**Hand-over after the visit to a regional telecom operator**

They run 48 V DC equipment in small exchanges and need a 1U rectifier shelf: a 19-inch rack shelf with plug-in rectifiers and a plug-in controller with display. We expect 4,000 a year.

**Power**
- At least 4.8 kW on delivery, and 3.2 kW with one rectifier dead.
- Room to grow to 8 kW in steps of 2 kW or less.
- Units are swapped live from the front, without tools, with a pull of 100 N at most. Neighbours and cables stay put.

**Fit**
- The rack gives 450 mm between posts and 44.45 mm of height, with other equipment directly above and below.
- It hangs on the customer's ears: 2 mm plate, two M4 screws 40 mm apart, at the front or at mid depth.
- Depth over everything but cables: 320 mm.
- Empty shelf: 3.5 kg at most, as one fitter holds it while bolting.

**Connections, all at the rear**
- Three 230 V feeds (±10%), 2.5 mm² cores, fused upstream.
- Two 25 mm² load cables a pole, M6 lugs, tightened to 5 N·m. Cables may pull 100 N a pole.
- M5 earth lug, RJ45 data lead, six contact inputs, six alarm outputs.

**Site**
- Dry room, up to 45 °C, running all year. Air goes front to back and may warm by 15 K.
- With any unit out, a 12 mm finger must not reach mains.

**Cost and shop**
The shelf without its plug-in units should cost no more than 130 euros to make. We are a sheet-metal and electronics assembly shop. We have no welder to spare and no money for press dies. Power conversion is bought in as sealed units.

The designer's answer:

## What 8 kW in one rack unit means

Five rectifiers of 1,800 W give 9 kW. Three give 5.4 kW, or 3.6 kW with one dead. Four of 2,000 W would also do, but with nothing in hand on the total or on the step.

- **Current:** 5 × 1,800 W / 48 V = 187.5 A, or 37.5 A a rectifier.
- **Heat:** 1,800 / 0.955 − 1,800 = 85 W a rectifier, plus 7 W for its fan.
- **Air:** 92 / (1.1 × 1,005 × 15 K) = 5.5 l/s a rectifier, with air at 45 °C.
- **Mains:** two rectifiers on one feed at 207 V take 2 × 1,892 / 207 = 18.3 A.
- **Floor load:** five rectifiers of about 0.85 kg weigh 42 N.

Five rectifiers and a controller make six equal bays. At 73 mm pitch the body is 441.2 mm wide. The height is spent as 1 mm floor, 41.3 mm unit, 0.3 mm play and 1 mm roof: 43.6 mm.

## Main choices

| Question | Chosen | Weighed against it |
|---|---|---|
| Joining units to cables | Backplane lying flat behind the bays | An upright board stands across the air path. Flat, it leaves 22.6 mm between sockets and roof, of which a bus bar takes 3 mm. A wire harness costs hand labour. |
| Collecting 187.5 A | Two copper bars above the board | At 5 A/mm² the current needs 37.5 mm². In 0.105 mm board copper that is a track 357 mm wide, on a board 36 mm deep. |
| Arranging the bars | One above the other, 17 mm apart | Side by side, two 18 mm bars fill the 36 mm board with no gap. |
| Bay dividers | Folded down from the roof | Separate dividers mean five more pieces to fix to the roof. |
| Sheet | 1 mm steel | 1.5 mm adds about 1 kg, which breaks the mass limit, and takes 1 mm of height from the units. |
| Holding a unit | Sprung catch in a floor slot | Screws need a tool, or, with knurled heads, can be left loose. |

## A floor that cannot carry itself

A flat 1 mm floor, 244 mm deep and held only at its side walls, would sag 5 × 42 × 438³ / (384 × 210,000 × 20.3) = 11 mm. So each divider ends in a foot, screwed to a raised bead in the floor. Floor and roof then work as one box. Estimated sag at the front edge is 0.8 mm with three rectifiers and 0.95 mm with five, still to be tested.

## Getting the right unit home

The dividers leave 72 mm for a 71.4 mm unit. The sides of rectifiers and controller taper by 2.4 mm at the rear to find the gap.

The beads also sort the units. A rectifier has a rebate along its lower left edge that passes over them; a controller in a rectifier bay runs into the bead. In the controller's bay a floor tab stops a rectifier 13.5 mm short, before its card reaches the socket.

The catch drops 0.9 mm into the floor. Lifting its knob 1.6 mm leaves 0.7 mm of clearance, and then the loop handle pulls the unit. Going in, a ramp lifts the catch by itself. Two blanks hook into the empty bays and stop hot air from returning.

## Terminals that take a spanner

Each bar is 18 × 3 mm. Its strip carries 112.5 A at most, which is 3.0 A/mm² at the worst hole. If all 187.5 A passed the section through the terminal's two nut holes, it would be 3.8 A/mm².

The bolts must not twist the backplane. An insulating block between the bars is therefore screwed to the rear wall at two points 110 mm apart, where 5 N·m becomes a couple of 45 N. It has a 7 mm hole behind each nut, so that long bolts do not bottom. A snap-on shroud covers the terminals. The fitter snips out a panel over each pole, so that it slides on over bolted lugs.

The earth stud sits on the base, so earthing does not depend on the cover.

## Pieces and how they are made

| Piece | Material | Process and what it asks |
|---|---|---|
| Base, cover, controller tray and lid | Galvanised steel, 1 mm | Turret punch and press brake: one bend radius except in the cover's hems and sill, reliefs, drawn collars for threads |
| Bus bars | Tinned copper, 3 mm | Laser, bend, drill, tin: inside radius of one thickness |
| Terminal support | Phenolic laminate | Sawn from strip, drilled and tapped in a jig: straight through holes |
| Backplane, controller and display boards | FR4 | Etched and soldered: heavy copper and wide mains spacing on the backplane |
| Fronts, blanks, shroud | PC-ABS V0 | Injection moulded: even walls, draft, one or two slides |
| Catch | PA6-GF30 | Injection moulded with one slide |
| Light guide | Clear PC | Two-plate mould |
| Keypad | Silicone | Pressed |
| Catch spring | Stainless steel | Coiled wire |
| Insulating sheet, pull tab | PC V0 film, PET film | Steel-rule die |

At 4,000 shelves the three rectifier fronts alone come to 12,000 mouldings a year, which carries a mould. One terminal support a shelf does not need one, so it is sawn.

**Bought:** sealed converters, 38 mm fans, sockets, terminal blocks, data jack, display, grommet and all fasteners.

## Order of assembly

1. Press standoffs and earth stud into the base, nuts into the bus bars and keying pins into the cover. Lay the insulating sheet.
2. Solder the backplane. Bolt on both bars with the support between them, and screw the board down.
3. Lower the cover and slide it 6 mm forward onto six pegs. Its rear wall passes over the board's tongues, which reach 4 mm beyond the wall's inner face. Screw it from the rear, below and the sides.
4. Fit earth hardware, grommet and shroud. Test earth and insulation.
5. Build the units, push them in and test under load.

## Check against the brief

The model does not yet have the two changes required below before release: its shelf, rectifiers, controller and blanks are still 0.5 mm too high, and its shroud still lets the load cables leave only upward.

| Target | Verdict |
|---|---|
| 4.8 kW; 3.2 kW with one dead | Met: 5.4 and 3.6 kW |
| 8 kW in steps of 2 kW | Met: 9 kW in 1.8 kW steps |
| Front swap without tools | Met: lift a knob, pull straight out. Neighbours and cables stay put, as each unit plugs into the backplane. Live swapping is not shown: the converter must limit its inrush current and shut off before its power contacts part, which has to be settled with its maker |
| Pull of 100 N | To be tested with the bought sockets, as is the 4 mm handle loop |
| 450 mm between posts | 446.8 mm over the side screws, but 449.6 mm over ears and their screw heads. That leaves 0.2 mm a side for bending tolerance: to be tested |
| 44.45 mm height | 43.6 mm unloaded. Missed on the estimate with five rectifiers: 44.55 mm with sag. With three it is 44.4 mm. To be tested. A full shelf could press on the equipment below, so before release the rectifiers, controller, blanks and shelf must all become 0.5 mm lower: 43.1 + 1 = 44.1 mm, as the shallower box sags slightly more. The fan's seat, the controller's pillars and the mouth for the mains cables have to be worked out anew for it. The 0.35 mm left must also cover the droop at the rear when the shelf hangs by its front, which is to be tested. The converters may cost more for it |
| Customer's ears | They fit in both positions; strength to be tested |
| 320 mm depth | Met: 284 mm from handles to shroud |
| 3.5 kg empty | To be tested; estimated 2.8 kg |
| Three feeds | The terminal block takes them: 18.3 A of its 32 A. Heating of the board's copper is to be tested |
| Load cables, 5 N·m and 100 N | Missed where the equipment above is 250 mm deep or more, or 150 mm with the shelf hung at mid depth, as the cables leave upward. The support's threads are to be tested. Before release, the shroud must be changed to let them leave to the rear, on right-angled lugs, and so clear deeper equipment. Room for these lugs has to be worked out, as the shroud leaves only 16 mm above the bolts and 21 mm below them, and the two middle bays lose some air |
| Earth, data, inputs and alarms | Met: M5 stud, RJ45 jack, and 22 signal poles for the 19 needed |
| 15 K air rise at 45 °C | To be tested |
| Dry room, running all year | Zinc and tin suit a dry room. The fans' life at 45 °C has to be worked out from their maker's data; a worn fan comes out with its rectifier |
| 12 mm finger | Met if the board's mains tracks run on its underside, as the sockets stand 13 mm apart: socket mouths are 4.9 mm high, mains clamp openings 4.5 mm, grille cells 7.5 mm, the cable mouth 10.5 mm |
| 130 euros | Not costed: parts and labour have to be added up before release. Served by folded dividers, no welds, pre-coated sheet and the sawn support |

**Weak spots I accept**
- The ear screws hold in only 1.9 mm of thread. They must be M4 × 4, since a longer one would reach into the bay.
- The two middle bays blow out past the terminals and through the shroud, so they are the ones to measure for air.
- The shelf itself can be changed only with its feeds off and its load cables isolated from any battery or other 48 V source.

design.py (build123d, millimetres) builds the pieces and their assembly, and ends with product, the parts list, where each made piece names the folder of its shop programs. Its other words: bodies: what moves as one, the first standing still; joins: how the copies of a body hold; joints: a tree, each at 0 in the pose drawn; after: joints that move first; holds_by: the pair that keeps a setting, or hand, or load; stops: copies that meet at the end of a range; springs: their two ends; cables: drawn only; order: each copy with the way it comes from, and how far; show: about six seconds of the product at work; comes_out: pulls right out; part_of: the larger machine; limbs: a latch, tab or flap that bends as part of its piece; yearly: how many are made in a year; spec: the ratings, loads, sizes and flows of such a product; tools: tool points with their payload. Part 1 of 2:

FILE: design.py
from math import cos, radians, sin

from build123d import *


# Shelf: x across, y from the cover's front edge to the rear, z up from the underside
T, BEND_R, RELIEF, SCREW_HOLE = 1, 1, 2, 3.6  # all steel sheet
PITCH, BAYS = 73, 6
HEIGHT, DEPTH = 43.6, 245  # rack 19: 1U is 44.45, the body passes 450 between the posts
BASE_W = BAYS * PITCH + T
LAP_PLAY = 0.1  # each side
COVER_W = BASE_W + 2 * (T + LAP_PLAY)
ROOF, REAR = HEIGHT - T, DEPTH - T  # inner faces
BAY_X = [(k - (BAYS - 1) / 2) * PITCH for k in range(BAYS)]
EDGE_X = [x - PITCH / 2 for x in BAY_X[1:]]  # dividers, each left of a rectifier bay

# Cover
WINDOW_Y, WINDOW_W, WINDOW_RELIEF = (43, 90), 50, 2.5  # each window's metal is folded down as a divider
BEAD_X, BEAD_Y, BEAD_W, BEAD_H = 7, (53, 199), 8, 4  # flat top of a floor bead, x from its divider
FOOT_Z, FOOT_END = T + BEAD_H, BEAD_X + BEAD_W / 2  # each divider's foot is screwed to a bead: floor and roof carry as one box
FOOT_SCREWS = [(x + BEAD_X, y) for x in EDGE_X for y in (58, 84)]
GUIDE_H = 3
ROOF_GUIDES = [(137.5, 9, -1), (152.5, 17, 1)]  # y, length, side of the opening
VENT, VENT_PITCH, VENT_COUNT, VENT_FROM, VENT_SLIT = 5, 8, 7, 19.5, 1.5
VENT_GROUPS = [(x - PITCH / 2 + VENT_FROM, 199.5, VENT_COUNT) for x in BAY_X] + [(-211, 190.5, 1)]  # first hole, columns
VENT_SLIT_Y = 14.5
SLIT_AT, SLIT = (-181, 233), (56, 1.5)
CODING_X, CODING_Y, CODING_D, CODING_L = -28.5, 223, 4, 5  # a pin in the roof of each rectifier bay, x from the bay's middle
CODING_AT = [(x + CODING_X, CODING_Y) for x in BAY_X[1:]]
LAP_Y, LAP_H = 22, 18  # side flanges
PEG_Y, PEG_Z, PEG_D, PEG_H, PEG_SLOT, SLIDE = (45, 125, 205), 34, 4, 0.6, 4.2, 6  # the cover slides onto pegs
STAY_Y, STAY_Z = 217, (3, 23)  # the rear wall under the mouth turns forward along the side wall
SIDE_SCREW_Y, SIDE_SCREWS = 224, [(-1, PEG_Z), (1, PEG_Z), (1, 14)]  # side, z; their toothed washers bond the cover
REAR_W = BASE_W - 2 * T
CELL, CELL_PITCH = 7.5, 9.5
GRILLE = [  # x of column 0, z, height, columns
    (80.5, 37, 2.5, range(1, 8)), (80.5, 30, CELL, range(9)), (80.5, 20.5, CELL, [0, 1, 2, 3, 7, 8, 9, 10, 11, 12, 13, 14]),
    (80.5, 13, 3.5, [1, 2, 3, 9, 10, 11, 12, 13, 14]),
    (-135, 32.5, CELL, range(1, 7)), (-135, 23, CELL, range(8)), (-135, 13.5, CELL, range(1, 7)),
    (-205, 32, CELL, [3, 4]), (-205, 22.5, CELL, [3, 4]), (-205, 13, CELL, range(5)),
]
EARTH_CUT = [(118, 0), (151, 0), (151, 7), (134.5, 23.5), (118, 23.5)]  # the rear wall clears the base's earth tab
COVER_GUSSET = (138.5, 21.5, 5.5)  # three-cornered hole: x, z, side
MOUTH_X, MOUTH_Z, HEM_R, HEM_L = 168, 29.5, 0.8, 3  # the fitter's mains feeds, fused upstream, enter between two hems and are tied to the lower one
ARCH_X, ARCH_Z = (-43, 57), 39  # for the bus bars
JACK_X, JACK_FACE = -152.5, (16, 14)
OPTION_Z, NOTCH, SILL_W, SILL_R = (26.5, 38.5), 4, 12, 1.5  # opening for a second data socket, with a curled sill; notches run into the roof
PLUG_AT, PLUG_HOLE, PLUG_R = (-196, 27), (27, 15), 3
REAR_SCREW_X, REAR_SCREW_Z = (-137, -64.5, 77.5, 159), (11.5, 37)

# Base
WALL_H, TAB_W, TAB_H = 41.2, 10, 41
FLOOR_HOLES, FLOOR_HOLE_D = [(x + BEAD_X, 103) for x in EDGE_X], 5
STOP_Y, STOP_W = 192, 12  # a lance stops a rectifier before its card meets the controller's socket
EAR_Y, EAR_Z, EAR_PITCH, EAR_PAD = (35, 135), 14, 40, (28, 12)  # seats for rack ears 2 thick with screws ISO 7380 M4 x 4, flush or at mid depth
EARTH_AT, EARTH_PAD, EARTH_D = (128, 13.5), 15, 5
EARTH_TAB, EARTH_TAB_H, EARTH_TAB_CORNERS, BASE_GUSSET = (117, 152), 24.5, (5.5, 17), (144.5, 12.5, -4)
CLINCH_D = {3: 4.2, 4: 5.4, 6: 8.7}  # holes for self-clinching hardware
COLLAR_H = {3: 1.1, 4: 1.0}

# Backplane and bus bars
PLANE_Y, PLANE_Z, PLANE_T, PLANE_W = (206.5, 242.5), 6, 2, 434
PLANE_TOP = PLANE_Z + PLANE_T
TONGUES, TONGUE_OUT = [(-124, -81), (96, 115), (168, 209)], 3
MOUNTS = [(-211.5, 226), (-124, 237.5), (-57, 237.5), (96, 237.5), (135, 237.5), (212, 222)]
FILM_T, FILM_Y, FILM_HOLE = 0.5, (206, 242), 5
BAR_T, BAR_W, BAR_END, WASHER_T, TOOTHED_T = 3, 18, 6, 1, 0.4
PLUS_POSTS, PLUS_H, PLUS_Y = [(x, 214) for x in EDGE_X], 25, 207.5
MINUS_POSTS, MINUS_H, MINUS_Y = [(x + 8, 229) for x in EDGE_X], 5, 220
PLUS_X, MINUS_X, POLE_W, POLE_H, POLE_Y = 32, -18, 34, 21, 251.5
POLE_Z, LUG_PITCH = 24.5, 16  # two M6 lugs a pole, each on 25 mm2
LUG_BOLTS, BOLT_ROOM = [x + s * LUG_PITCH / 2 for x in (PLUS_X, MINUS_X) for s in (-1, 1)], 7  # their tips pass through the support
SUPPORT_D, SUPPORT_END, M4_HOLE = 10, 10, 4.5  # an insulating bar takes the terminals' loads to the rear wall
SUPPORT_Y, SUPPORT_Z = REAR - SUPPORT_D / 2, (PLANE_TOP + MINUS_H + BAR_T, PLANE_TOP + PLUS_H)
SUPPORT_X = (ARCH_X[0] - SUPPORT_END / 2, ARCH_X[1] + SUPPORT_END / 2)  # its screws in the wall
SOCKET_Y, SOCKET_H, SLOT_DEPTH, FUNNEL = (206, 218.5), 12, 10, 1.5
POWER_CARD_W, SIGNAL_CARD_W, CARD_T, CARD_END = 54, 37, 1.6, 215
MAINS_AT, MAINS_PITCH = (189.75, 234), 9.5
MAINS_X, MAINS_ROWS, MAINS_PIN = [(k - 2.5) * MAINS_PITCH for k in range(6)], (-0.5, 3.5), 1.6
FINGERS, SIGNAL_POLES, SIGNAL_PITCH = 14, 11, 2.54
SIGNALS_AT = (BAY_X[0] - (FINGERS - SIGNAL_POLES) * SIGNAL_PITCH / 2, 229)

# Shroud
SHROUD_X, SHROUD_W, SHROUD_H, SHROUD_D, SHROUD_WALL = 7, 127, 41, 21.5, 1.8
SLAT, SLAT_PITCH, SLAT_COUNT, SLAT_ROWS = 3.2, 5, 23, [(0, 7), (6.3, 2.4), (12.6, 7)]  # rows: off the middle, height
BREAK_OUT_W, BREAK_OUT_SLOT, BREAK_OUT_ROWS = 31, 21, [(6, 11), (14, SHROUD_D - SHROUD_WALL - 0.1)]  # over each pole; rows from the rim
LUG_X, LUG = 53.5, (5, 1.2, 4)  # two raised grips on the top
ARM_W, ARM_L, ARM_BARB, ARM_GRIP = 8, 14, 0.7, T + 0.3  # snap arms

# Modules: x from the middle of the bay
MODULE_W, MODULE_H, MODULE_END = 71.4, 41.3, 205
LEAD_IN_L, LEAD_IN, LEAD_IN_W = 7, 20, 62  # the sides taper at the rear and find the dividers: length, degrees, width left flat
MID_Z = T + MODULE_H / 2
CARD_Z = T + 12
FACE_W, FACE_Z, FACE_EDGE, FACE_BULGE, WALL = 72.4, (0.3, 43.3), 1.5, 4, 2
FACE_R = (FACE_W / 2) ** 2 / (2 * (FACE_BULGE - FACE_EDGE)) + (FACE_BULGE - FACE_EDGE) / 2
DRAFT = 0.6
HANDLE_AT, HANDLE_R, HANDLE_D = (12, 8.5, 3), 24, 4
SCOOP_R, SCOOP_H = 60, 8
SKIRT_L, SKIRT_WALL, SLIT_W = 16, 1.5, 2
BARB_X, BARB_W, BARB_Y, BARB_H = 14, 14, (10, 14), 0.7
BLANK_L, HOOK_W, HOOK_Y, RIB_W = 22, 20, (17, 21), 3
PAD_X, PAD_Y = 22.5, 0.2  # flat behind the face
CATCH_X, CATCH_W, CATCH_Y, CATCH_TOP, NOSE_Z, LIFT = 29.8, 5.4, (6.6, 12), 12.8, 0.1, 1.6
CATCH_FRONT, CATCH_HEAD, CATCH_ARM, RAMP_Y, RAMP_Z = PAD_Y + 0.1, 5.9, 4.8, 7.2, 2.3
KNOB_Z, KNOB_D, NECK_D, NECK_L = 8.8, 5, 3, 3
SPRING_D, SPRING_WIRE, SPRING_Y, SPRING_Z, SPRING_FREE = 3.2, 0.3, 3, (11.1, 15.5), 6.8  # close behind the guide, so that the catch doesn't cock
FAN_AT, FAN_RINGS, SPOKE = (-9.5, MID_Z), [(3.6, 8.2), (9.6, 13.4), (14.8, 17.4)], 1.4
FAN_W, FAN_BORE, FAN_PITCH, FAN_Y, FAN_WALL = 38, 36.4, 30, (19, 47), 8  # fan 38 x 28, holes 30 apart
FAN_SCREWS = [(FAN_AT[0] + s, MID_Z - s) for s in (-FAN_PITCH / 2, FAN_PITCH / 2)]
LAMP_D, LAMP_PITCH, RECTIFIER_LAMPS, CONTROLLER_LAMPS = 1.8, 4.4, (17, -1.2, 16.5), (31.2, PAD_Y, 27.5)
SCREEN_AT, SCREEN, SCREEN_Y, SILL = (1.5, 24.5), (35, 23), -0.4, 25
KEY_X, KEY_Z, KEY_PITCH, KEY_D = 26.3, 27.8, 5.7, 3.6
PANEL_Y, PANEL, PANEL_SCREWS = 5, (65.2, 35), [(-26, 10), (-26, 33), (20, 7.4)]  # display board
DISPLAY_T, SWITCH_H, KEY_GAP, LED_H = 5, 1.6, 0.3, 1  # switch: Omron B3U-1000P, travel 0.15
LEAD_Y, LEAD_Z = 31, 24  # a lead joins the two boards
BOARD_W, BOARD_FRONT = 66, 24  # controller board
PILLARS, PILLAR_H = [(x, y) for x in (-26, 26) for y in (32, 190)], 25
LID_Z, LID_W, LID_LIP, DIMPLE_D = MODULE_H, MODULE_W - 2 * T - 0.2, 19, 8
TRAY_END, TRAY_TAB_Z = MODULE_END - LEAD_IN_L - 2, 4
DIMPLE_H = LID_Z - (CARD_Z + CARD_T + PILLAR_H)
PULL_TAB, PULL_TAB_X = (9, 15, 0.25), 11

UP, DOWN = (Align.CENTER, Align.CENTER, Align.MIN), (Align.CENTER, Align.CENTER, Align.MAX)
CUT, SIDES = Mode.SUBTRACT, (-1, 1)


def span(middle, width):
    return middle - width / 2, middle + width / 2


def block(x, y, z, mode=Mode.ADD):
    """A box between three pairs of limits."""
    with Locations((sum(x) / 2, sum(y) / 2, sum(z) / 2)):
        return Box(abs(x[1] - x[0]), abs(y[1] - y[0]), abs(z[1] - z[0]), mode=mode)


def rectangles(holes):
    """Rectangles in a sketch, each as x, y, width, height."""
    for size in {h[2:] for h in holes}:
        with Locations([h[:2] for h in holes if h[2:] == size]):
            Rectangle(*size)


def across(y, x=0, z=0):
    """An upright plane that faces the front."""
    return Plane((x, y, z), x_dir=(1, 0, 0), z_dir=(0, -1, 0))


def fold(plane, points, length, t=T):
    """Sheet along a middle line, bent at an inside radius of one thickness."""
    with BuildSketch(plane) as section:
        with BuildLine():
            FilletPolyline(*points, radius=1.5 * t)
        trace(line_width=t)
    return extrude(section.sketch, length, dir=plane.z_dir)


def lance(x, y, length, side):
    """A guide cut from the roof and turned down."""
    block((x, x + side * GUIDE_H), span(y, length), (ROOF, HEIGHT), CUT)
    block(span(x, T), span(y, length), (HEIGHT - T / 2 - GUIDE_H, HEIGHT))


def collar(plane, m):
    """A drawn and tapped collar that stands on the plane."""
    with Locations(plane):
        Cylinder((m + T) / 2, COLLAR_H[m], align=UP)
        Cylinder(m / 2, 3 * T, mode=CUT)


def emboss(plane, d, h, hole, length=0):
    """A boss pressed out of the sheet, which lies under the plane; with a length along x, a bead."""
    for level, mode in ((plane, Mode.ADD), (plane.offset(-T), CUT)):
        with BuildSketch(level) as foot:
            SlotOverall(length + 2 * h, d + 2 * h) if length else Circle(d / 2 + h)
        extrude(foot.sketch, h, dir=plane.z_dir, taper=45, mode=mode)
    if hole:
        with Locations(plane):
            Cylinder(hole / 2, 2 * h, mode=CUT)


def gusset(x, z, side):
    return [(x + side / 2, z + side / 2), (x - side / 2, z + side / 2), (x + side / 2, z - side / 2)]


def earth_tab_cuts():
    """The earth tab's two slanted corners, and its air hole."""
    (left, right), (a, b), top = EARTH_TAB, EARTH_TAB_CORNERS, EARTH_TAB_H
    return [[(left - 1, top + 1), (left - 1, top - a - 1), (left + a + 1, top + 1)],
            [(right + 1, top + 1), (right - b - 1, top + 1), (right + 1, top - b - 1)], gusset(*BASE_GUSSET)]


def rear_tabs():
    """The base's upright tabs: x limits, height."""
    return sorted([(span(x, TAB_W), TAB_H) for x in REAR_SCREW_X] + [(EARTH_TAB, EARTH_TAB_H)])


def make_base():
    half, outside = (BASE_W - T) / 2, lambda s, y, z: Plane((s * BASE_W / 2, y, z), x_dir=(0, 1, 0), z_dir=(s, 0, 0))
    with BuildPart() as base:
        fold(across(REAR), [(-half, WALL_H), (-half, T / 2), (half, T / 2), (half, WALL_H)], REAR)
        block((half - 3, BASE_W), (REAR - RELIEF, REAR), (0, HEIGHT), CUT)  # clears the bend of the cover's stay
        for (a, b), h in rear_tabs():
            block((a - RELIEF, b + RELIEF), (REAR - 3, REAR), (0, T), CUT)
            fold(Plane.YZ.offset(a), [(REAR - 4, T / 2), (REAR - T / 2, T / 2), (REAR - T / 2, h)], b - a)
        with BuildSketch(across(REAR)):
            for corners in earth_tab_cuts():
                Polygon(*corners, align=None)
        extrude(amount=T, dir=(0, -1, 0), mode=CUT)
        emboss(Plane((EARTH_AT[0], REAR, EARTH_AT[1]), z_dir=(0, 1, 0)), EARTH_PAD, T, EARTH_D)
        for x in REAR_SCREW_X:
            for z in REAR_SCREW_Z:
                collar(across(REAR - T, x, z), 3)
        for s, z in SIDE_SCREWS:
            collar(outside(s, SIDE_SCREW_Y, z).offset(-T).reverse(), 3)
        for s in SIDES:
            for y in PEG_Y:
                with Locations(outside(s, y, PEG_Z)):
                    Cylinder(PEG_D / 2, PEG_H, align=UP)
                with Locations(outside(s, y, PEG_Z).offset(-T)):
                    Cylinder(PEG_D / 2, PEG_H, align=UP, mode=CUT)
            for y in EAR_Y:  # the ear lies on a pad between its screws, level with the cover's flange
                emboss(outside(s, y, EAR_Z), EAR_PAD[1], T + LAP_PLAY, 0, EAR_PAD[0])
                for screw_y in span(y, EAR_PITCH):
                    collar(outside(s, screw_y, EAR_Z), 4)
        for x in EDGE_X:
            emboss(Plane((x + BEAD_X, sum(BEAD_Y) / 2, T), x_dir=(0, 1, 0), z_dir=(0, 0, 1)), BEAD_W, BEAD_H, 0, BEAD_Y[1] - BEAD_Y[0])
        block(span(BAY_X[0], STOP_W), (STOP_Y - GUIDE_H, STOP_Y), (0, T), CUT)
        block(span(BAY_X[0], STOP_W), span(STOP_Y, T), (0, T / 2 + GUIDE_H))
        with BuildSketch():
            rectangles(floor_slots())
            for d, places in floor_holes().items():
                with Locations(places):
                    Circle(d / 2)
        extrude(amount=FOOT_Z, mode=CUT)
    return base.part


def floor_holes():
    return {FLOOR_HOLE_D: FLOOR_HOLES, SCREW_HOLE: FOOT_SCREWS, CLINCH_D[3]: MOUNTS}


def floor_slots():
    """Seats for the catches and the blanks' hooks: x, y, width, length."""
    return ([(x + CATCH_X, sum(CATCH_Y) / 2, CATCH_W + 1.8, CATCH_W + 1.2) for x in BAY_X]
            + [(x, sum(HOOK_Y) / 2, HOOK_W + 1, HOOK_Y[1] - HOOK_Y[0]) for x in BAY_X])


def roof_holes():
    """Vents and slits: x, y, width, length."""
    rows = [(0, VENT), (VENT_PITCH, VENT), (VENT_SLIT_Y, VENT_SLIT)]
    return [(x + k * VENT_PITCH, y + dy, VENT, l) for x, y, count in VENT_GROUPS for dy, l in rows for k in range(count)] + [(*SLIT_AT, *SLIT)]


def grille_holes():
    """The rear wall's air holes: x, z, width, height."""
    return [(x + k * CELL_PITCH, z, CELL, h) for x, z, h, columns in GRILLE for k in columns]


def rear_openings():
    """For the board's tongues, the shroud's arms and the data sockets: x, z, width, height."""
    return ([((a + b) / 2, PLANE_Z + PLANE_T / 2, b - a + 2, PLANE_T + 1) for a, b in TONGUES]
            + [(SHROUD_X + s * (SHROUD_W / 2 - 1.5), HEIGHT / 2, 3.2, ARM_W + 0.4) for s in SIDES]
            + [(JACK_X, PLANE_TOP + JACK_FACE[1] / 2, JACK_FACE[0] + 1, JACK_FACE[1] + 1), (JACK_X, sum(OPTION_Z) / 2, JACK_FACE[0], OPTION_Z[1] - OPTION_Z[0])])


def rear_holes():
    """Round holes in the rear wall, by their size."""
    return {SCREW_HOLE: [(x, z) for x in REAR_SCREW_X for z in REAR_SCREW_Z], M4_HOLE: [(x, POLE_Z) for x in SUPPORT_X]}


def hem(y, z, angle, right):
    """An edge of the mouth, curled round y, z; its legs point along the angle."""
    with BuildSketch(Plane.YZ.offset(MOUTH_X)) as section:
        with BuildLine():
            curl = CenterArc((y, z), HEM_R + T / 2, angle + 90, 180)
            PolarLine(curl @ 0, HEM_L, angle)
            PolarLine(curl @ 1, HEM_L, angle)
        trace(line_width=T)
    extrude(section.sketch, right - MOUTH_X, dir=(1, 0, 0))


def notches():
    """Slits from the rear wall's openings, round the bend into the roof: their x."""
    return [MOUTH_X - RELIEF / 2] + [JACK_X + s * (JACK_FACE[0] - RELIEF) / 2 for s in SIDES]

def make_cover():
    half, mid, corner, foot = (COVER_W - T) / 2, HEIGHT - T / 2, T + BEND_R, FOOT_Z + T / 2
    with BuildPart() as cover:
        fold(Plane.YZ.offset(-REAR_W / 2), [(0, mid), (DEPTH - T / 2, mid), (DEPTH - T / 2, 0)], REAR_W)
        fold(across(DEPTH - corner), [(-half, HEIGHT - LAP_H), (-half, mid), (half, mid), (half, HEIGHT - LAP_H)], DEPTH - corner - LAP_Y)
        for y in PEG_Y:  # bayonet slots
            block(span(0, COVER_W), span(y - SLIDE, PEG_D + 1), (0, PEG_Z), CUT)
            block(span(0, COVER_W), (y - SLIDE - (PEG_D + 1) / 2, y + PEG_D / 2 + 0.5), span(PEG_Z, PEG_SLOT), CUT)
        for x in EDGE_X:
            block((x - WINDOW_RELIEF, x + WINDOW_W), WINDOW_Y, (ROOF, HEIGHT), CUT)
            fold(across(WINDOW_Y[1] - RELIEF), [(x - 3, mid), (x, mid), (x, foot), (x + FOOT_END, foot)], WINDOW_Y[1] - WINDOW_Y[0] - 2 * RELIEF)
            block((x - T, x + FOOT_END), (WINDOW_Y[0], BEAD_Y[0]), (0, FOOT_Z + corner), CUT)
            for y, length, side in ROOF_GUIDES:
                lance(x, y, length, side)
        for x, y in FOOT_SCREWS:
            collar(Plane((x, y, FOOT_Z + T)), 3)
        with BuildSketch(Plane.XY.offset(ROOF)):
            rectangles(roof_holes())
            with Locations(CODING_AT):
                Circle(CODING_D / 2)
        extrude(amount=T, mode=CUT)
        with BuildSketch(across(DEPTH)):
            rectangles(grille_holes() + rear_openings())
            for corners in (EARTH_CUT, gusset(*COVER_GUSSET)):
                Polygon(*corners, align=None)
            with Locations(PLUG_AT):
                RectangleRounded(*PLUG_HOLE, PLUG_R)
            for d, places in rear_holes().items():
                with Locations(places):
                    Circle(d / 2)
        extrude(amount=T, dir=(0, -1, 0), mode=CUT)
        block(ARCH_X, (REAR, DEPTH), (0, ARCH_Z), CUT)
        block((MOUTH_X - RELIEF, REAR_W / 2), (DEPTH - corner, DEPTH), (MOUTH_Z - 3, HEIGHT), CUT)
        hem(DEPTH + HEM_R, MOUTH_Z - T - HEM_R, -90, REAR_W / 2)
        hem(DEPTH - T - HEM_R, ROOF - HEM_R, 180, REAR_W / 2 - RELIEF)
        for x in notches():
            block(span(x, RELIEF), (DEPTH - NOTCH, DEPTH), (OPTION_Z[1], HEIGHT), CUT)
        with BuildSketch(Plane.YZ.offset(JACK_X)):
            with BuildLine():
                CenterArc((REAR - SILL_R, OPTION_Z[0]), SILL_R + T / 2, 0, 90)
            trace(line_width=T)
        extrude(amount=SILL_W / 2, both=True)
        fold(Plane.XY.offset(STAY_Z[0]), [(REAR_W / 2 - 1, DEPTH - T / 2), (half, DEPTH - T / 2), (half, STAY_Y)], STAY_Z[1] - STAY_Z[0])
        with Locations([side_screw(s, z) for s, z in SIDE_SCREWS]):
            Cylinder(SCREW_HOLE / 2, T, align=DOWN, mode=CUT)
    return cover.part


def side_screw(s, z):
    return Location((s * COVER_W / 2, SIDE_SCREW_Y, z), (0, 90 * s, 0))


def make_insulating_sheet():
    with BuildPart() as sheet:
        with BuildSketch():
            with Locations((0, sum(FILM_Y) / 2)):
                RectangleRounded(PLANE_W, FILM_Y[1] - FILM_Y[0], 2)
            with Locations(MOUNTS):
                Circle(FILM_HOLE / 2, mode=CUT)
        extrude(amount=FILM_T)
    return sheet.part

def backplane_outline():
    (front, rear), half = PLANE_Y, PLANE_W / 2
    tongues = [p for a, b in TONGUES[::-1] for p in [(b, rear), (b, DEPTH + TONGUE_OUT), (a, DEPTH + TONGUE_OUT), (a, rear)]]
    return [(-half, front), (half, front), (half, rear), *tongues, (-half, rear)]


def circuit_board(outline, thickness, holes):
    with BuildPart() as board:
        with BuildSketch() as shape:
            Polygon(*outline, align=None)
            fillet(shape.vertices(), 1)
            for d, places in holes.items():
                with Locations(places):
                    Circle(d / 2, mode=CUT)
        extrude(amount=thickness, dir=(0, 0, 1))
    return board.part


def make_backplane():  # without the holes of the small pins
    mains = [(MAINS_AT[0] + x, MAINS_AT[1] + y) for x in MAINS_X for y in MAINS_ROWS]
    return circuit_board(backplane_outline(), PLANE_T, {3.2: MOUNTS, 4.3: PLUS_POSTS + MINUS_POSTS, MAINS_PIN: mains})


def bar_plan(posts, front, pole_x, hole, reach):
    """A bus bar lying flat: a strip over its posts, and an arm that runs to y = reach."""
    ends = posts[0][0] - BAR_END, posts[-1][0] + BAR_END
    with BuildSketch() as plan:
        with Locations((sum(ends) / 2, front + BAR_W / 2)):
            Rectangle(ends[1] - ends[0], BAR_W)
        with Locations((pole_x, (front + reach) / 2)):
            Rectangle(POLE_W, reach - front)
        fillet([v for v in plan.vertices() if v.Y < reach - 1], 2)
        with Locations(posts):
            Circle(hole / 2, mode=CUT)
        with Locations(MOUNTS):
            Circle(4.5, mode=CUT)  # room for the screwdriver
    return plan.sketch


def bus_bar(posts, front, pole_x, hole, height, way):
    """The arm ends in an upright terminal, bent up (way 1) or down."""
    mid, y = PLANE_TOP + height + BAR_T / 2, POLE_Y - BAR_T / 2
    with BuildPart() as bar:
        extrude(Pos(0, 0, mid) * bar_plan(posts, front, pole_x, hole, POLE_Y - 3 * BAR_T), BAR_T / 2, both=True)
        fold(Plane.YZ.offset(pole_x - POLE_W / 2), [(POLE_Y - 3 * BAR_T, mid), (y, mid), (y, mid + way * (POLE_H - BAR_T / 2))], POLE_W, BAR_T)
        with Locations(across(POLE_Y, pole_x, POLE_Z)), GridLocations(LUG_PITCH, 0, 2, 1):
            Cylinder(CLINCH_D[6] / 2, BAR_T, align=UP, mode=CUT)
        with Locations((pole_x, SUPPORT_Y, mid)):
            Cylinder(M4_HOLE / 2, BAR_T, mode=CUT)
    return bar.part


PLUS_BAR = PLUS_POSTS, PLUS_Y, PLUS_X, 4.5, PLUS_H, -1
MINUS_BAR = MINUS_POSTS, MINUS_Y, MINUS_X, CLINCH_D[4], MINUS_H, 1


def make_plus_bus_bar():
    return bus_bar(*PLUS_BAR)


def make_minus_bus_bar():
    return bus_bar(*MINUS_BAR)


def make_terminal_support():
    with BuildPart() as support:
        block((ARCH_X[0] - SUPPORT_END, ARCH_X[1] + SUPPORT_END), span(SUPPORT_Y, SUPPORT_D), SUPPORT_Z)
        with Locations([(x, SUPPORT_Y, POLE_Z) for x in (PLUS_X, MINUS_X)]):
            Cylinder(2, HEIGHT, mode=CUT)  # M4
        with Locations([across(REAR, x, POLE_Z) for x in SUPPORT_X]):
            Cylinder(2, SUPPORT_D, align=UP, mode=CUT)  # M4
        with Locations([across(REAR, x, POLE_Z) for x in LUG_BOLTS]):
            Cylinder(BOLT_ROOM / 2, SUPPORT_D, align=UP, mode=CUT)
    return support.part


def slit(plane, w, h, length):
    """A slit in a moulded wall, which widens along the plane's normal for its draft."""
    with BuildSketch(plane) as root:
        Rectangle(w, h)
    extrude(root.sketch, length, taper=-DRAFT, mode=CUT)


def shroud_body(inset):
    """The shroud's outside, or its hollow; it stands on the rear wall, z = 0."""
    with BuildPart() as body:
        with BuildSketch():
            RectangleRounded(SHROUD_W - 2 * inset, SHROUD_H - 2 * inset, 2.4 - inset)
        extrude(amount=SHROUD_D - inset, taper=1)
    return body.part


def make_shroud():
    side, top = SHROUD_W / 2, (SHROUD_H / 2 - 3, SHROUD_H / 2)
    with BuildPart() as shroud:
        add(shroud_body(0))
        fillet(shroud.edges().group_by(Axis.Z)[-1], 0.8)
        with BuildSketch(), Locations([(s * LUG_X, top[1]) for s in SIDES]):
            Rectangle(LUG[0], 2 * LUG[1])
        extrude(amount=LUG[2], taper=1)
        add(shroud_body(SHROUD_WALL), mode=CUT)
        for pole in (PLUS_X, MINUS_X):  # snipped out from rim to rear wall, a panel lets the shroud slide over two bolted lugs
            for z in BREAK_OUT_ROWS:
                block(span(SHROUD_X - pole, BREAK_OUT_SLOT), top, z, CUT)
            for x in span(SHROUD_X - pole, BREAK_OUT_W - 3.5):
                for z in [(0, 2.8), *BREAK_OUT_ROWS]:
                    block(span(x, 3.5), top, z, CUT)
        for z in (7.5, 15):
            for x in (-6, 0, 6):
                block(span(x, 3.2), top, span(z, 4), CUT)
        for s in SIDES:
            block(span(s * (LUG_X - LUG[0] / 2 - 1), 2), top, (0, 2.8), CUT)
        with BuildSketch(Plane.XZ):  # snap arms, squeezed inward to take it off
            Polygon((side - SHROUD_WALL, 0), (side - SHROUD_WALL + 0.1, -4), (side - 0.6, -4), (side + ARM_BARB, -ARM_GRIP - 0.5), (side + ARM_BARB, -ARM_GRIP), (side, -ARM_GRIP), (side, 0), align=None)
            mirror(about=Plane.YZ)
        extrude(amount=ARM_W / 2 + 1, both=True)
        for s in SIDES:
            for y in span(0, ARM_W + 2):
                slit(Plane((s * side, y, ARM_L), x_dir=(1, 0, 0), z_dir=(0, 0, -1)), 6, 2, ARM_L + 5)
        with BuildSketch(Plane.XY.offset(SHROUD_D)):
            for y, h in SLAT_ROWS:
                with GridLocations(SLAT_PITCH, 2 * y, SLAT_COUNT, 2 if y else 1):
                    Rectangle(SLAT, h)
        extrude(amount=-SHROUD_WALL, mode=CUT)
    return shroud.part


def bezel():
    """The bulged face with its finger scoop, as a solid."""
    w, parting = FACE_W / 2, HANDLE_AT[2]
    with BuildPart() as face:
        with BuildSketch(Plane.XY.offset(parting)) as plan:
            with BuildLine():
                ThreePointArc((-w, -FACE_EDGE), (0, -FACE_BULGE), (w, -FACE_EDGE))
                Polyline((w, -FACE_EDGE), (w, 2), (-w, 2), (-w, -FACE_EDGE))
            make_face()
        extrude(plan.sketch, FACE_Z[1] - parting, dir=(0, 0, 1), taper=DRAFT)
        extrude(plan.sketch, parting - FACE_Z[0], dir=(0, 0, -1))
        split(bisect_by=Plane.XZ)
        scoop(0)
    return face.part


def scoop(inset):
    with Locations((HANDLE_AT[0], -SCOOP_R - 1, 0)):
        Cone(SCOOP_R + inset, SCOOP_R + inset - 3, SCOOP_H, align=UP, mode=CUT)


def front(gap, length, pad):
    """What the blanks and the modules share: face, loop handle, and a skirt that is gap smaller than a module."""
    w, h = MODULE_W - 2 * gap, MODULE_H - 2 * gap
    with BuildPart() as hollow:
        with BuildSketch(across(-FACE_BULGE, 0, MID_Z)):
            RectangleRounded(w - 2 * SKIRT_WALL - 0.2, h - 2 * SKIRT_WALL - 0.2, 0.6)
        extrude(amount=length + FACE_BULGE, dir=(0, 1, 0), taper=-DRAFT)
        with Locations((0, FACE_R - FACE_BULGE, 0)):
            Cylinder(FACE_R - WALL - 0.2, HEIGHT, align=UP, mode=Mode.INTERSECT)
        scoop(WALL)
        if pad:
            block((PAD_X, w), (-FACE_BULGE, PAD_Y), (0, HEIGHT), CUT)
    with BuildPart() as part:
        with Locations(HANDLE_AT):
            Torus(HANDLE_R, HANDLE_D / 2, rotation=(0, 0, 90))
        block(span(0, FACE_W), (-HEIGHT, 0), (0, HEIGHT), Mode.INTERSECT)
        add(bezel())
        with BuildSketch(across(0, 0, MID_Z)):
            RectangleRounded(w, h, 1.6)
        extrude(amount=length, dir=(0, 1, 0), taper=DRAFT)
        add(hollow.part, mode=CUT)
    return part.part


def tongue(x, width, z, length, barb):
    """A springy tongue in the skirt's wall at z, with a barb given as (y, z) corners."""
    with BuildSketch(Plane.YZ.offset(x)) as side:
        Polygon(*barb, align=None)
    extrude(side.sketch, width / 2, both=True)
    for edge in span(x, width + SLIT_W):
        slit(across(2.5, edge, z).reverse(), SLIT_W, 2 * WALL + 1, length)


def make_blank():
    a, b = HOOK_Y
    with BuildPart() as blank:
        add(front(0, BLANK_L, False))
        tongue(0, HOOK_W, T, BLANK_L, [(a - 0.15, T + 0.4), (a + 0.6, NOSE_Z), (a + 1.6, NOSE_Z), (b + 0.4, T + 0.4)])  # holds at 60 degrees
        with BuildSketch(Plane.YZ):  # a level rib under the roof keeps the hook down
            Polygon((0, ROOF - 1), (BLANK_L, ROOF - 1), (BLANK_L, ROOF - 0.55), (BLANK_L - 1.5, ROOF - 0.1), (0, ROOF - 0.1), align=None)
        extrude(amount=RIB_W / 2, both=True)
    return blank.part


def knob_seat():
    """A flat on the bulged face, on which the knob slides."""
    with BuildPart() as seat:
        with BuildSketch(Plane.XY.offset(HANDLE_AT[2])), Locations((CATCH_X, 0)):
            Rectangle(KNOB_D + 1.6, NECK_L - CATCH_FRONT - 0.05, align=(Align.CENTER, Align.MAX))
        extrude(amount=KNOB_Z + LIFT + KNOB_D / 2 + 0.5 - HANDLE_AT[2], taper=DRAFT)
        fillet(seat.edges().group_by(Axis.Z)[-1].filter_by(Axis.Y), KNOB_D / 2)
    return seat.part


def module_front(lamps):
    """A front with barbs for the case, a guide and spring seat for the catch, and three lamp holes."""
    (a, b), inner = BARB_Y, MODULE_H / 2 - T
    left, right = span(CATCH_X, CATCH_W + 0.4)
    with BuildPart() as part:
        add(front(T + 0.1, SKIRT_L, True))
        add(knob_seat())
        for x in (-BARB_X, BARB_X):
            for s in SIDES:
                root, tip = MID_Z + s * (inner - 0.5), MID_Z + s * (inner + BARB_H)
                tongue(x, BARB_W, root, SKIRT_L, [(a, root), (a, tip), (a + 1, tip), (b, root)])
        with BuildSketch(across(0)):
            Polygon((left - 1.4, 3), (left, 3), (left, SPRING_Z[1]), (right + 1.3, SPRING_Z[1]), (right + 1.3, SPRING_Z[1] + 1.2), (left - 1.4, SPRING_Z[1] + 1.2), align=None)
        extrude(amount=PANEL_Y - 0.1, dir=(0, 1, 0), taper=DRAFT)
        block((left, right), (PAD_Y, CATCH_Y[1] + 0.2), (0, CATCH_ARM), CUT)  # the catch goes in from below; the window's end takes its pull
        with BuildSketch(across(PAD_Y)):
            with Locations((CATCH_X, KNOB_Z + LIFT / 2)):
                SlotCenterToCenter(LIFT - 0.2, NECK_D + 0.2, rotation=90)
            with Locations((lamps[0], lamps[2])), GridLocations(0, LAMP_PITCH, 1, 3):
                Circle(LAMP_D / 2 + 0.1)
        extrude(amount=FACE_BULGE + 1, mode=CUT)
    return part.part


def make_rectifier_front():
    with BuildPart() as part:
        add(module_front(RECTIFIER_LAMPS))
        with BuildSketch(across(1, *FAN_AT)):
            for inner, outer in FAN_RINGS[::-1]:
                Circle(outer)
                Circle(inner, mode=CUT)
            for angle in (45, -45):
                Rectangle(HEIGHT, SPOKE, rotation=angle, mode=CUT)
        extrude(amount=FACE_BULGE + 2, mode=CUT)
    return part.part


def recess():
    with BuildPart() as part:
        with BuildSketch(across(SCREEN_Y, *SCREEN_AT)):
            RectangleRounded(*SCREEN, 0.5)
        extrude(amount=FACE_BULGE, taper=-SILL)
    return part.part


def make_controller_front():
    with BuildPart() as part:
        add(module_front(CONTROLLER_LAMPS))
        with BuildSketch(across(SCREEN_Y, *SCREEN_AT)):  # seat of the display
            Rectangle(SCREEN[0] + 3, SCREEN[1] + 3)
        extrude(amount=2, taper=-5)
        add(recess(), mode=CUT)
        with Locations(across(PAD_Y, KEY_X, KEY_Z)), GridLocations(0, KEY_PITCH, 1, 4):
            Cylinder(KEY_D / 2 + 0.15, FACE_BULGE, align=UP, mode=CUT)
        with Locations(across(PANEL_Y)), Locations(PANEL_SCREWS):  # bosses
            Cone(2.2, 2.35, PANEL_Y + 1.5, align=UP)
            Cone(0.9, 0.84, PANEL_Y + 0.5, align=UP, mode=CUT)
    return part.part


def make_catch():
    a, b = CATCH_Y
    with BuildPart() as catch:
        for length, top in ((CATCH_HEAD, CATCH_TOP), (b, CATCH_ARM)):
            with BuildSketch(Plane.XY.offset(RAMP_Z)):
                Rectangle(CATCH_W, length, align=(Align.CENTER, Align.MIN))
            extrude(amount=top - RAMP_Z, taper=DRAFT)
        split(bisect_by=across(CATCH_FRONT), keep=Keep.BOTTOM)
        with BuildSketch(Plane.YZ):  # nose: square in front, a lead-in behind
            Polygon((a, NOSE_Z), (RAMP_Y, NOSE_Z), (b, RAMP_Z), (a, RAMP_Z), align=None)
        extrude(amount=CATCH_W / 2, both=True)
        with Locations((0, SPRING_Y, SPRING_Z[0])):
            Cone(SPRING_D / 2 + 0.1, SPRING_D / 2 + 0.15, CATCH_TOP - SPRING_Z[0], align=UP, mode=CUT)
        with Locations((0, SPRING_Y, RAMP_Z)):
            Cone(1.5, 1.4, KNOB_Z - RAMP_Z - 2.3, align=UP, mode=CUT)
        with Locations(across(CATCH_HEAD, 0, KNOB_Z)):
            Cone(0.84, 0.9, CATCH_HEAD - CATCH_FRONT, align=UP, mode=CUT)
    return catch.part


def tube(outer, inner, length):
    with BuildPart() as part:
        Cylinder(outer / 2, length, align=UP)
        Cylinder(inner / 2, length, align=UP, mode=CUT)
    return part.part


def make_catch_spring():
    return tube(SPRING_D, SPRING_D - 2 * SPRING_WIRE, SPRING_Z[1] - SPRING_Z[0])


def make_light_guide():
    """Three rods on a spine, whose legs keep it off the lamps; z points to the front."""
    spine, room = 1.2, PANEL_Y - PAD_Y
    with BuildPart() as guide:
        Box(2.6, 2 * LAMP_PITCH + 3, spine, align=DOWN)
        with GridLocations(0, LAMP_PITCH, 1, 3):
            Cylinder(LAMP_D / 2, 2.4, align=UP)
            with Locations((0, 0, -spine)):
                Cylinder(LAMP_D / 2, room - spine - LED_H - 0.2, align=DOWN)
        with BuildSketch(Plane.XY.offset(-spine)), GridLocations(0, LAMP_PITCH, 1, 2):
            Rectangle(2, 1.2)
        extrude(amount=room - spine - 0.2, dir=(0, 0, -1), taper=1)
    return guide.part


def make_keypad():
    """Four keys on a web, whose ribs stand on the board between the switches; z points to the front."""
    web, room = 0.6, PANEL_Y - PAD_Y
    with BuildPart() as pad:
        Box(5.2, 3 * KEY_PITCH + 5, web, align=DOWN)
        with GridLocations(0, KEY_PITCH, 1, 4):
            Cone(KEY_D / 2, KEY_D / 2 - 0.1, 4, align=UP)
            Cone(1.3, 1.4, room - SWITCH_H - KEY_GAP, align=DOWN)
        fillet(pad.edges().group_by(Axis.Z)[-1], 0.6)
        with BuildSketch(Plane.XY.offset(-web)), GridLocations(0, KEY_PITCH, 1, 3):
            Rectangle(5.2, 1.2)
        extrude(amount=room - web, dir=(0, 0, -1), taper=1)
    return pad.part


def make_pull_tab():
    with BuildPart() as tab:
        with BuildSketch():
            RectangleRounded(*PULL_TAB[:2], 1, align=(Align.CENTER, Align.MAX))
        extrude(amount=PULL_TAB[2])
    return tab.part


def barb_windows():
    """Where the front's barbs catch in a case: x, y, width, length."""
    return [(s * BARB_X, sum(BARB_Y) / 2, BARB_W + 0.8, BARB_Y[1] - BARB_Y[0] + 0.6) for s in SIDES]


def case_openings(z):
    for x, y, w, l in barb_windows():
        block(span(x, w), span(y, l), z, CUT)


CATCH_NOTCH = span(CATCH_X, CATCH_W + 1), (0, CATCH_Y[1] + 0.2)


STOP_NOTCH = span(0, STOP_W + 3), (STOP_Y - 1.5, TRAY_END + 2)

def make_controller_tray():
    half, knee, slant = (MODULE_W - T) / 2, MODULE_END - LEAD_IN_L, radians(LEAD_IN)
    with BuildPart() as tray:
        fold(across(TRAY_END), [(-half, LID_Z), (-half, 1.5 * T), (half, 1.5 * T), (half, LID_Z)], TRAY_END)
        for s in SIDES:
            tip = s * (half - LEAD_IN_L * sin(slant)), knee + LEAD_IN_L * cos(slant)
            fold(Plane.XY.offset(TRAY_TAB_Z), [(s * half, TRAY_END - 1), (s * half, knee), tip], LID_Z - TRAY_TAB_Z)
        case_openings((T, 2 * T))
        for notch in (CATCH_NOTCH, STOP_NOTCH):
            block(*notch, (T, 2 * T), CUT)
        with Locations(PILLARS):
            Cylinder(CLINCH_D[3] / 2, 2 * T, align=UP, mode=CUT)
    return tray.part


def lid_vents():
    return [(k * VENT_PITCH, LID_Z - z, VENT, VENT) for k in range(-2, 4) for z in (6.5, 6.5 + VENT_PITCH)]


def make_controller_lid():
    mid, end = LID_Z + T / 2, MODULE_END - T / 2
    with BuildPart() as lid:
        fold(Plane.YZ.offset(-LEAD_IN_W / 2), [(0, mid), (end, mid), (end, LID_Z - LID_LIP)], LEAD_IN_W)
        block(span(0, LID_W), (0, TRAY_END), span(mid, T))
        case_openings(span(mid, T))
        for x, z, a, b in lid_vents():
            block(span(x, a), span(end, T), span(z, b), CUT)
        for x, y in PILLARS:
            emboss(Plane((x, y, LID_Z), z_dir=(0, 0, -1)), DIMPLE_D, DIMPLE_H, SCREW_HOLE)
    return lid.part


def controller_outline():
    w, card = BOARD_W / 2, SIGNAL_CARD_W / 2
    right = [(w, BOARD_FRONT), (w, TRAY_END), (LEAD_IN_W / 2, MODULE_END - 2), (card, MODULE_END - 2), (card, CARD_END)]
    return right + [(-x, y) for x, y in right[::-1]]


def make_controller_board():
    return circuit_board(controller_outline(), CARD_T, {3.2: PILLARS})


def display_outline():
    (left, right), (low, high), x, z = span(0, PANEL[0]), span(MID_Z, PANEL[1]), CATCH_X - 5, CATCH_TOP + 3.5
    return [(left, low), (x, low), (x, z), (right, z), (right, high), (left, high)]


def make_display_board():
    return circuit_board(display_outline(), CARD_T, {2.4: PANEL_SCREWS})


# Bought: the sealed converter of a rectifier, with its input fuses, lamps and card edge; and its fan
def rebate(wall, mode):
    """Along the lower left edge, over the bead and the divider's foot: upside down, the case stops there"""
    left, edge, top = -MODULE_W / 2 + wall, FOOT_END - PITCH / 2 + 0.8 + wall, FOOT_Z + 3.6 + wall
    with BuildSketch(across(MODULE_END)) as section:
        Polygon((left, T), (edge + BEAD_H + wall / 2, T), (edge, FOOT_Z + wall / 2), (edge, top), (left, top), align=None)
    extrude(section.sketch, MODULE_END - (BEAD_Y[0] - BEAD_H - 0.5) + wall, mode=mode)


def make_rectifier_case():
    (x, z), inside = FAN_AT, (span(0, MODULE_W - 2 * T), span(MID_Z, MODULE_H - 2 * T))
    side, knee, taper = MODULE_W / 2, MODULE_END - LEAD_IN_L, LEAD_IN_L * sin(radians(LEAD_IN))
    with BuildPart() as case:
        with BuildSketch(across(MODULE_END, 0, MID_Z)):
            RectangleRounded(MODULE_W, MODULE_H, 1.5)
        extrude(amount=MODULE_END)
        block(inside[0], (0, FAN_Y[0]), inside[1], CUT)
        block(inside[0], (FAN_Y[1] + FAN_WALL, knee), inside[1], CUT)
        block(span(0, 2 * (side - taper) - T), (knee, MODULE_END - T), inside[1], CUT)
        rebate(T, Mode.ADD)
        rebate(0, CUT)
        with BuildSketch():  # lead-in
            Polygon((side, knee), (side, MODULE_END), (side - taper, MODULE_END), align=None)
            mirror(about=Plane.YZ)
        extrude(amount=HEIGHT, dir=(0, 0, 1), mode=CUT)
        block(span(x, FAN_W + 0.8), FAN_Y, span(z, FAN_W + 0.8), CUT)  # the fan's seat
        for d, places in ((FAN_BORE, [FAN_AT]), (3, FAN_SCREWS)):
            with Locations(across(FAN_Y[1] + FAN_WALL)), Locations(places):
                Cylinder(d / 2, FAN_WALL, align=UP, mode=CUT)
        case_openings((0, HEIGHT))
        block(*CATCH_NOTCH, (0, 2 * T), CUT)
        block(span(0, POWER_CARD_W), (MODULE_END - T, MODULE_END), (CARD_Z, CARD_Z + CARD_T), CUT)
        with Locations(across(MODULE_END, 0, 29)), GridLocations(6, 6, 11, 4):  # outlet
            Box(5, 5, T, align=UP, mode=CUT)
        block((CODING_X + 3, CODING_X + 9), (MODULE_END, CODING_Y + 3), span(ROOF - 2, T))  # passes beside the coding pin
    return case.part

def make_rectifier_fan():
    depth = FAN_Y[1] - FAN_Y[0]
    with BuildPart() as frame:
        Box(FAN_W, FAN_W, depth, align=UP)
        Cylinder(FAN_BORE / 2, depth, align=UP, mode=CUT)
        for angle in (45, -45):
            Box(FAN_W, 1.5, 8, rotation=(0, 0, angle), align=UP)
        with GridLocations(FAN_PITCH, FAN_PITCH, 2, 2):
            Cylinder(1.6, depth, align=UP, mode=CUT)
        Cylinder(9, 10, align=UP)
        Cylinder(1.55, 10, align=UP, mode=CUT)
    return frame.part


def make_rectifier_rotor():
    with BuildPart() as rotor:
        with Locations((0, 0, 19)), PolarLocations(13, 5):
            Box(10, 17, 0.8, rotation=(45, 0, 0))
        Cylinder(17.7, 27, align=UP, mode=Mode.INTERSECT)
        with Locations((0, 0, 10.1)):
            Cylinder(9, 17, align=UP)
        Cylinder(1.5, 11, align=UP)
    return rotor.part


def make_rectifier_card():
    with BuildPart() as card:
        block(span(0, POWER_CARD_W), (FAN_Y[1] + 10, CARD_END), (0, CARD_T))
        chamfer(card.edges().filter_by(Axis.X).group_by(Axis.Y)[-1], 0.5)
        for x in (-17, 0, 17):  # room of the chokes, capacitors and transformer
            block(span(x, 12), (FAN_Y[1] + 20, MODULE_END - 15), (CARD_T, 24))
    return card.part


def make_rectifier_led():
    with BuildPart() as holder:
        Box(4, 2 * LAMP_PITCH + 4, FAN_Y[0] - RECTIFIER_LAMPS[1] - (PANEL_Y - PAD_Y), align=DOWN)
        with GridLocations(0, LAMP_PITCH, 1, 3):
            Cylinder(0.9, LED_H, align=UP)
    return holder.part


# Bought: connectors, display, small hardware; without pins, contacts and clinching heads
def socket(card_w):
    """A card-edge socket with a funnel, standing on the backplane."""
    with BuildPart() as part:
        block(span(0, card_w + 6), SOCKET_Y, (0, SOCKET_H))
        with BuildSketch(across(SOCKET_Y[0] + FUNNEL, 0, CARD_Z + CARD_T / 2 - PLANE_TOP)) as slot:
            Rectangle(card_w + 0.5, CARD_T + 0.3)
        extrude(amount=FUNNEL, taper=-45, mode=CUT)
        extrude(slot.sketch, FUNNEL - SLOT_DEPTH, mode=CUT)
    return part.part


def make_mains_terminal():
    """The cores come in by the mouth and enter from above; each clamp is worked through a cell of the rear grille."""
    depth, height, d = 12, 17, 4.5
    with BuildPart() as part:
        Box((len(MAINS_X) - 1) * MAINS_PITCH + d + 3, depth, height, align=UP)
        with Locations([(x, 0, height) for x in MAINS_X]):
            Box(d, d, 4, align=DOWN, mode=CUT)
        with Locations([across(depth / 2, x, height - d) for x in MAINS_X]):
            Cylinder(d / 2, 2, align=UP, mode=CUT)
    return part.part


def make_signal_terminal():
    """Two rows of push-in clamps, each under its release, face the grommet."""
    depth, level = 10, PLUG_AT[1] - PLANE_TOP
    with BuildPart() as part:
        Box((SIGNAL_POLES + 1) * SIGNAL_PITCH, depth, level + 7, align=UP)
        with Locations(across(depth / 2, 0, level - 1)), GridLocations(SIGNAL_PITCH, 7, SIGNAL_POLES, 2):
            Cylinder(0.9, 6, align=UP, mode=CUT)
            with Locations((0, 2.5)):
                Box(1.6, 1.6, 1, align=UP, mode=CUT)
    return part.part


def make_data_jack():  # RJ45 jack: 11.9 x 6.8, latch slots 6.3 and 4.06, catch 2.4 behind the face
    with BuildPart() as jack:
        block(span(0, JACK_FACE[0]), (-16, 0), (0, JACK_FACE[1]))
        block(span(0, 11.9), (-11.2, 0), (1.8, 8.6), CUT)
        block(span(0, 6.3), (-11.2, 0), (8.6, 10.2), CUT)
        block(span(0, 4.06), (-2.4, 0), (10.2, 12.4), CUT)
        block(span(0, 6.3), (-11.2, -2.4), (10.2, 12.4), CUT)
    return jack.part


def make_display():
    with BuildPart() as display:
        Box(SCREEN[0] + 3, SCREEN[1] + 3, DISPLAY_T, align=UP)
    return display.part


def make_blind_grommet():
    with BuildPart() as grommet:
        for z, grow, h in ((0, 2, 2.5), (-T, 0, T), (-T - 1.2, 0.8, 1.2)):
            with BuildSketch(Plane.XY.offset(z)):
                RectangleRounded(PLUG_HOLE[0] + 2 * grow, PLUG_HOLE[1] + 2 * grow, PLUG_R + grow)
            extrude(amount=h)
        fillet(grommet.edges().group_by(Axis.Z)[-1], 1)
        with BuildSketch(Plane.XY.offset(1.5)):
            RectangleRounded(*PLUG_HOLE, PLUG_R)
        extrude(amount=1, mode=CUT)
    return grommet.part


def screw(d, length, head_d, head_h):
    """A pan head with a cross recess."""
    with BuildPart() as part:
        Cylinder(head_d / 2, head_h, align=UP)
        fillet(part.edges().sort_by(Axis.Z)[-1], 0.55 * head_h)
        with Locations((0, 0, head_h)), PolarLocations(0, 2, angular_range=180):
            Box(d, d / 5, head_h / 2, align=DOWN, mode=CUT)
        Cylinder(d / 2, length, align=DOWN)
    return part.part


def make_catch_knob():
    with BuildPart() as knob:
        with Locations((0, 0, NECK_L)):
            add(screw(NECK_D, NECK_L, KNOB_D, 1.4))
        Cylinder(1.1, 5, align=DOWN)
    return knob.part


def hexagon(flats, height, m, depth=None, tail=0):
    """A nut or a pillar."""
    with BuildPart() as part:
        with BuildSketch():
            RegularPolygon(flats / 2, 6, major_radius=False, rotation=30)
        extrude(amount=height)
        with Locations((0, 0, height)):
            Cylinder(m / 2, depth or height, align=DOWN, mode=CUT)
        if tail:
            Cylinder(m / 2, tail, align=DOWN)
    return part.part


def clinch_nut(m, d, h):
    with BuildPart() as nut:
        add(tube(d, m, h))
        with Locations((0, 0, -0.9)):
            add(tube(CLINCH_D[m], m, 0.9))
    return nut.part


def stud(d, length):
    with BuildPart() as part:
        Cylinder(d / 2, length, align=UP)
        chamfer(part.edges().sort_by(Axis.Z)[-1], 0.6)
    return part.part


def behind(x, y, z):
    """A place whose z points to the rear."""
    return Location((x, y, z), (-90, 0, 0)) * Rot(0, 0, 180)


def ahead(x, y, z):
    """A place whose z points to the front."""
    return Location((x, y, z), (90, 0, 0))


CONTROLLER, RECTIFIERS, BLANKS = BAY_X[0], BAY_X[1:4], BAY_X[4:]
MODULES = [CONTROLLER, *RECTIFIERS]
LAMPS = [(CONTROLLER + CONTROLLER_LAMPS[0], *CONTROLLER_LAMPS[1:])] + [(x + RECTIFIER_LAMPS[0], *RECTIFIER_LAMPS[1:]) for x in RECTIFIERS]
FLIP = Rot(180, 0, 0)

if __name__ == "__main__":
    rear_screw, board_screw, fan_screw = (screw(3, length, 5.6, 2.4) for length in (4, 6, 35))
    post_screw, spacer_screw, spring_washer = screw(4, 10, 7.6, 2.2), screw(4, 14, 7.6, 2.2), tube(9, 4.3, WASHER_T)
    under, over = PLANE_Z - WASHER_T, PLANE_TOP + PLUS_H + BAR_T
    foot_screw, toothed_washer = screw(3, 4, 5.7, 1.65), tube(6, 3.2, TOOTHED_T)
    lid_screw, panel_screw = screw(3, 6, 5.7, 1.65), screw(2.2, 6.5, 4.2, 1.8)
    standoff, tall_standoff = (tube(CLINCH_D[3], 3, h) for h in (PLANE_Z, CARD_Z - T))
    coding_pin, earth_stud = stud(CODING_D, CODING_L), stud(EARTH_D, 12)
    post, spacer, pillar = hexagon(7, PLUS_H, 4), tube(8, 4.3, MINUS_H), hexagon(5.5, PILLAR_H, 3, 6, 6)
    m4_nut, m6_nut, power_socket = clinch_nut(4, 7.9, 2), clinch_nut(6, 11, 4), socket(POWER_CARD_W)
    case, fan, rotor, card, led = make_rectifier_case(), make_rectifier_fan(), make_rectifier_rotor(), make_rectifier_card(), make_rectifier_led()
    rectifier_front, blank, guide = make_rectifier_front(), make_blank(), make_light_guide()
    catch, spring, knob = make_catch(), make_catch_spring(), make_catch_knob()
    earth = behind(EARTH_AT[0], REAR, EARTH_AT[1])
    sill = Pos(CONTROLLER + PULL_TAB_X, SCREEN_Y, SCREEN_AT[1] - SCREEN[1] / 2) * Rot(SILL, 0, 0)
    assembly = Compound(children=[
        make_base(),  # Base-1
        make_cover(),  # Cover-1
        *[Pos(x, y) * standoff for x, y in MOUNTS],  # Floor standoff
        Pos(0, 0, T) * make_insulating_sheet(),  # Insulating sheet-1
        Pos(0, 0, PLANE_Z) * make_backplane(),  # Backplane-1
        *[Pos(x, y, PLANE_TOP) * toothed_washer for x, y in MOUNTS],  # Bonding washer
        *[Pos(x, y, PLANE_TOP + TOOTHED_T) * board_screw for x, y in MOUNTS],  # Backplane screw
        Pos(CONTROLLER, 0, PLANE_TOP) * socket(SIGNAL_CARD_W),  # Controller socket-1
        *[Pos(x, 0, PLANE_TOP) * power_socket for x in BAY_X[1:]],  # Rectifier socket
        Pos(*MAINS_AT, PLANE_TOP) * make_mains_terminal(),  # Mains terminal-1
        Pos(*SIGNALS_AT, PLANE_TOP) * make_signal_terminal(),  # Signal terminal-1
        Pos(JACK_X, DEPTH - T / 2, PLANE_TOP) * make_data_jack(),  # Data jack-1
        make_plus_bus_bar(),  # Plus bus bar-1
        make_minus_bus_bar(),  # Minus bus bar-1
        *[Pos(x, y, PLANE_TOP) * post for x, y in PLUS_POSTS],  # Plus post
        *[Pos(x, y, under) * spring_washer for x, y in MINUS_POSTS + PLUS_POSTS],  # Spring washer
        *[Pos(x, y, over) * spring_washer for x, y in PLUS_POSTS],  # Spring washer
        *[Pos(x, y, under) * FLIP * post_screw for x, y in PLUS_POSTS],  # Post screw
        *[Pos(x, y, over + WASHER_T) * post_screw for x, y in PLUS_POSTS],  # Post screw
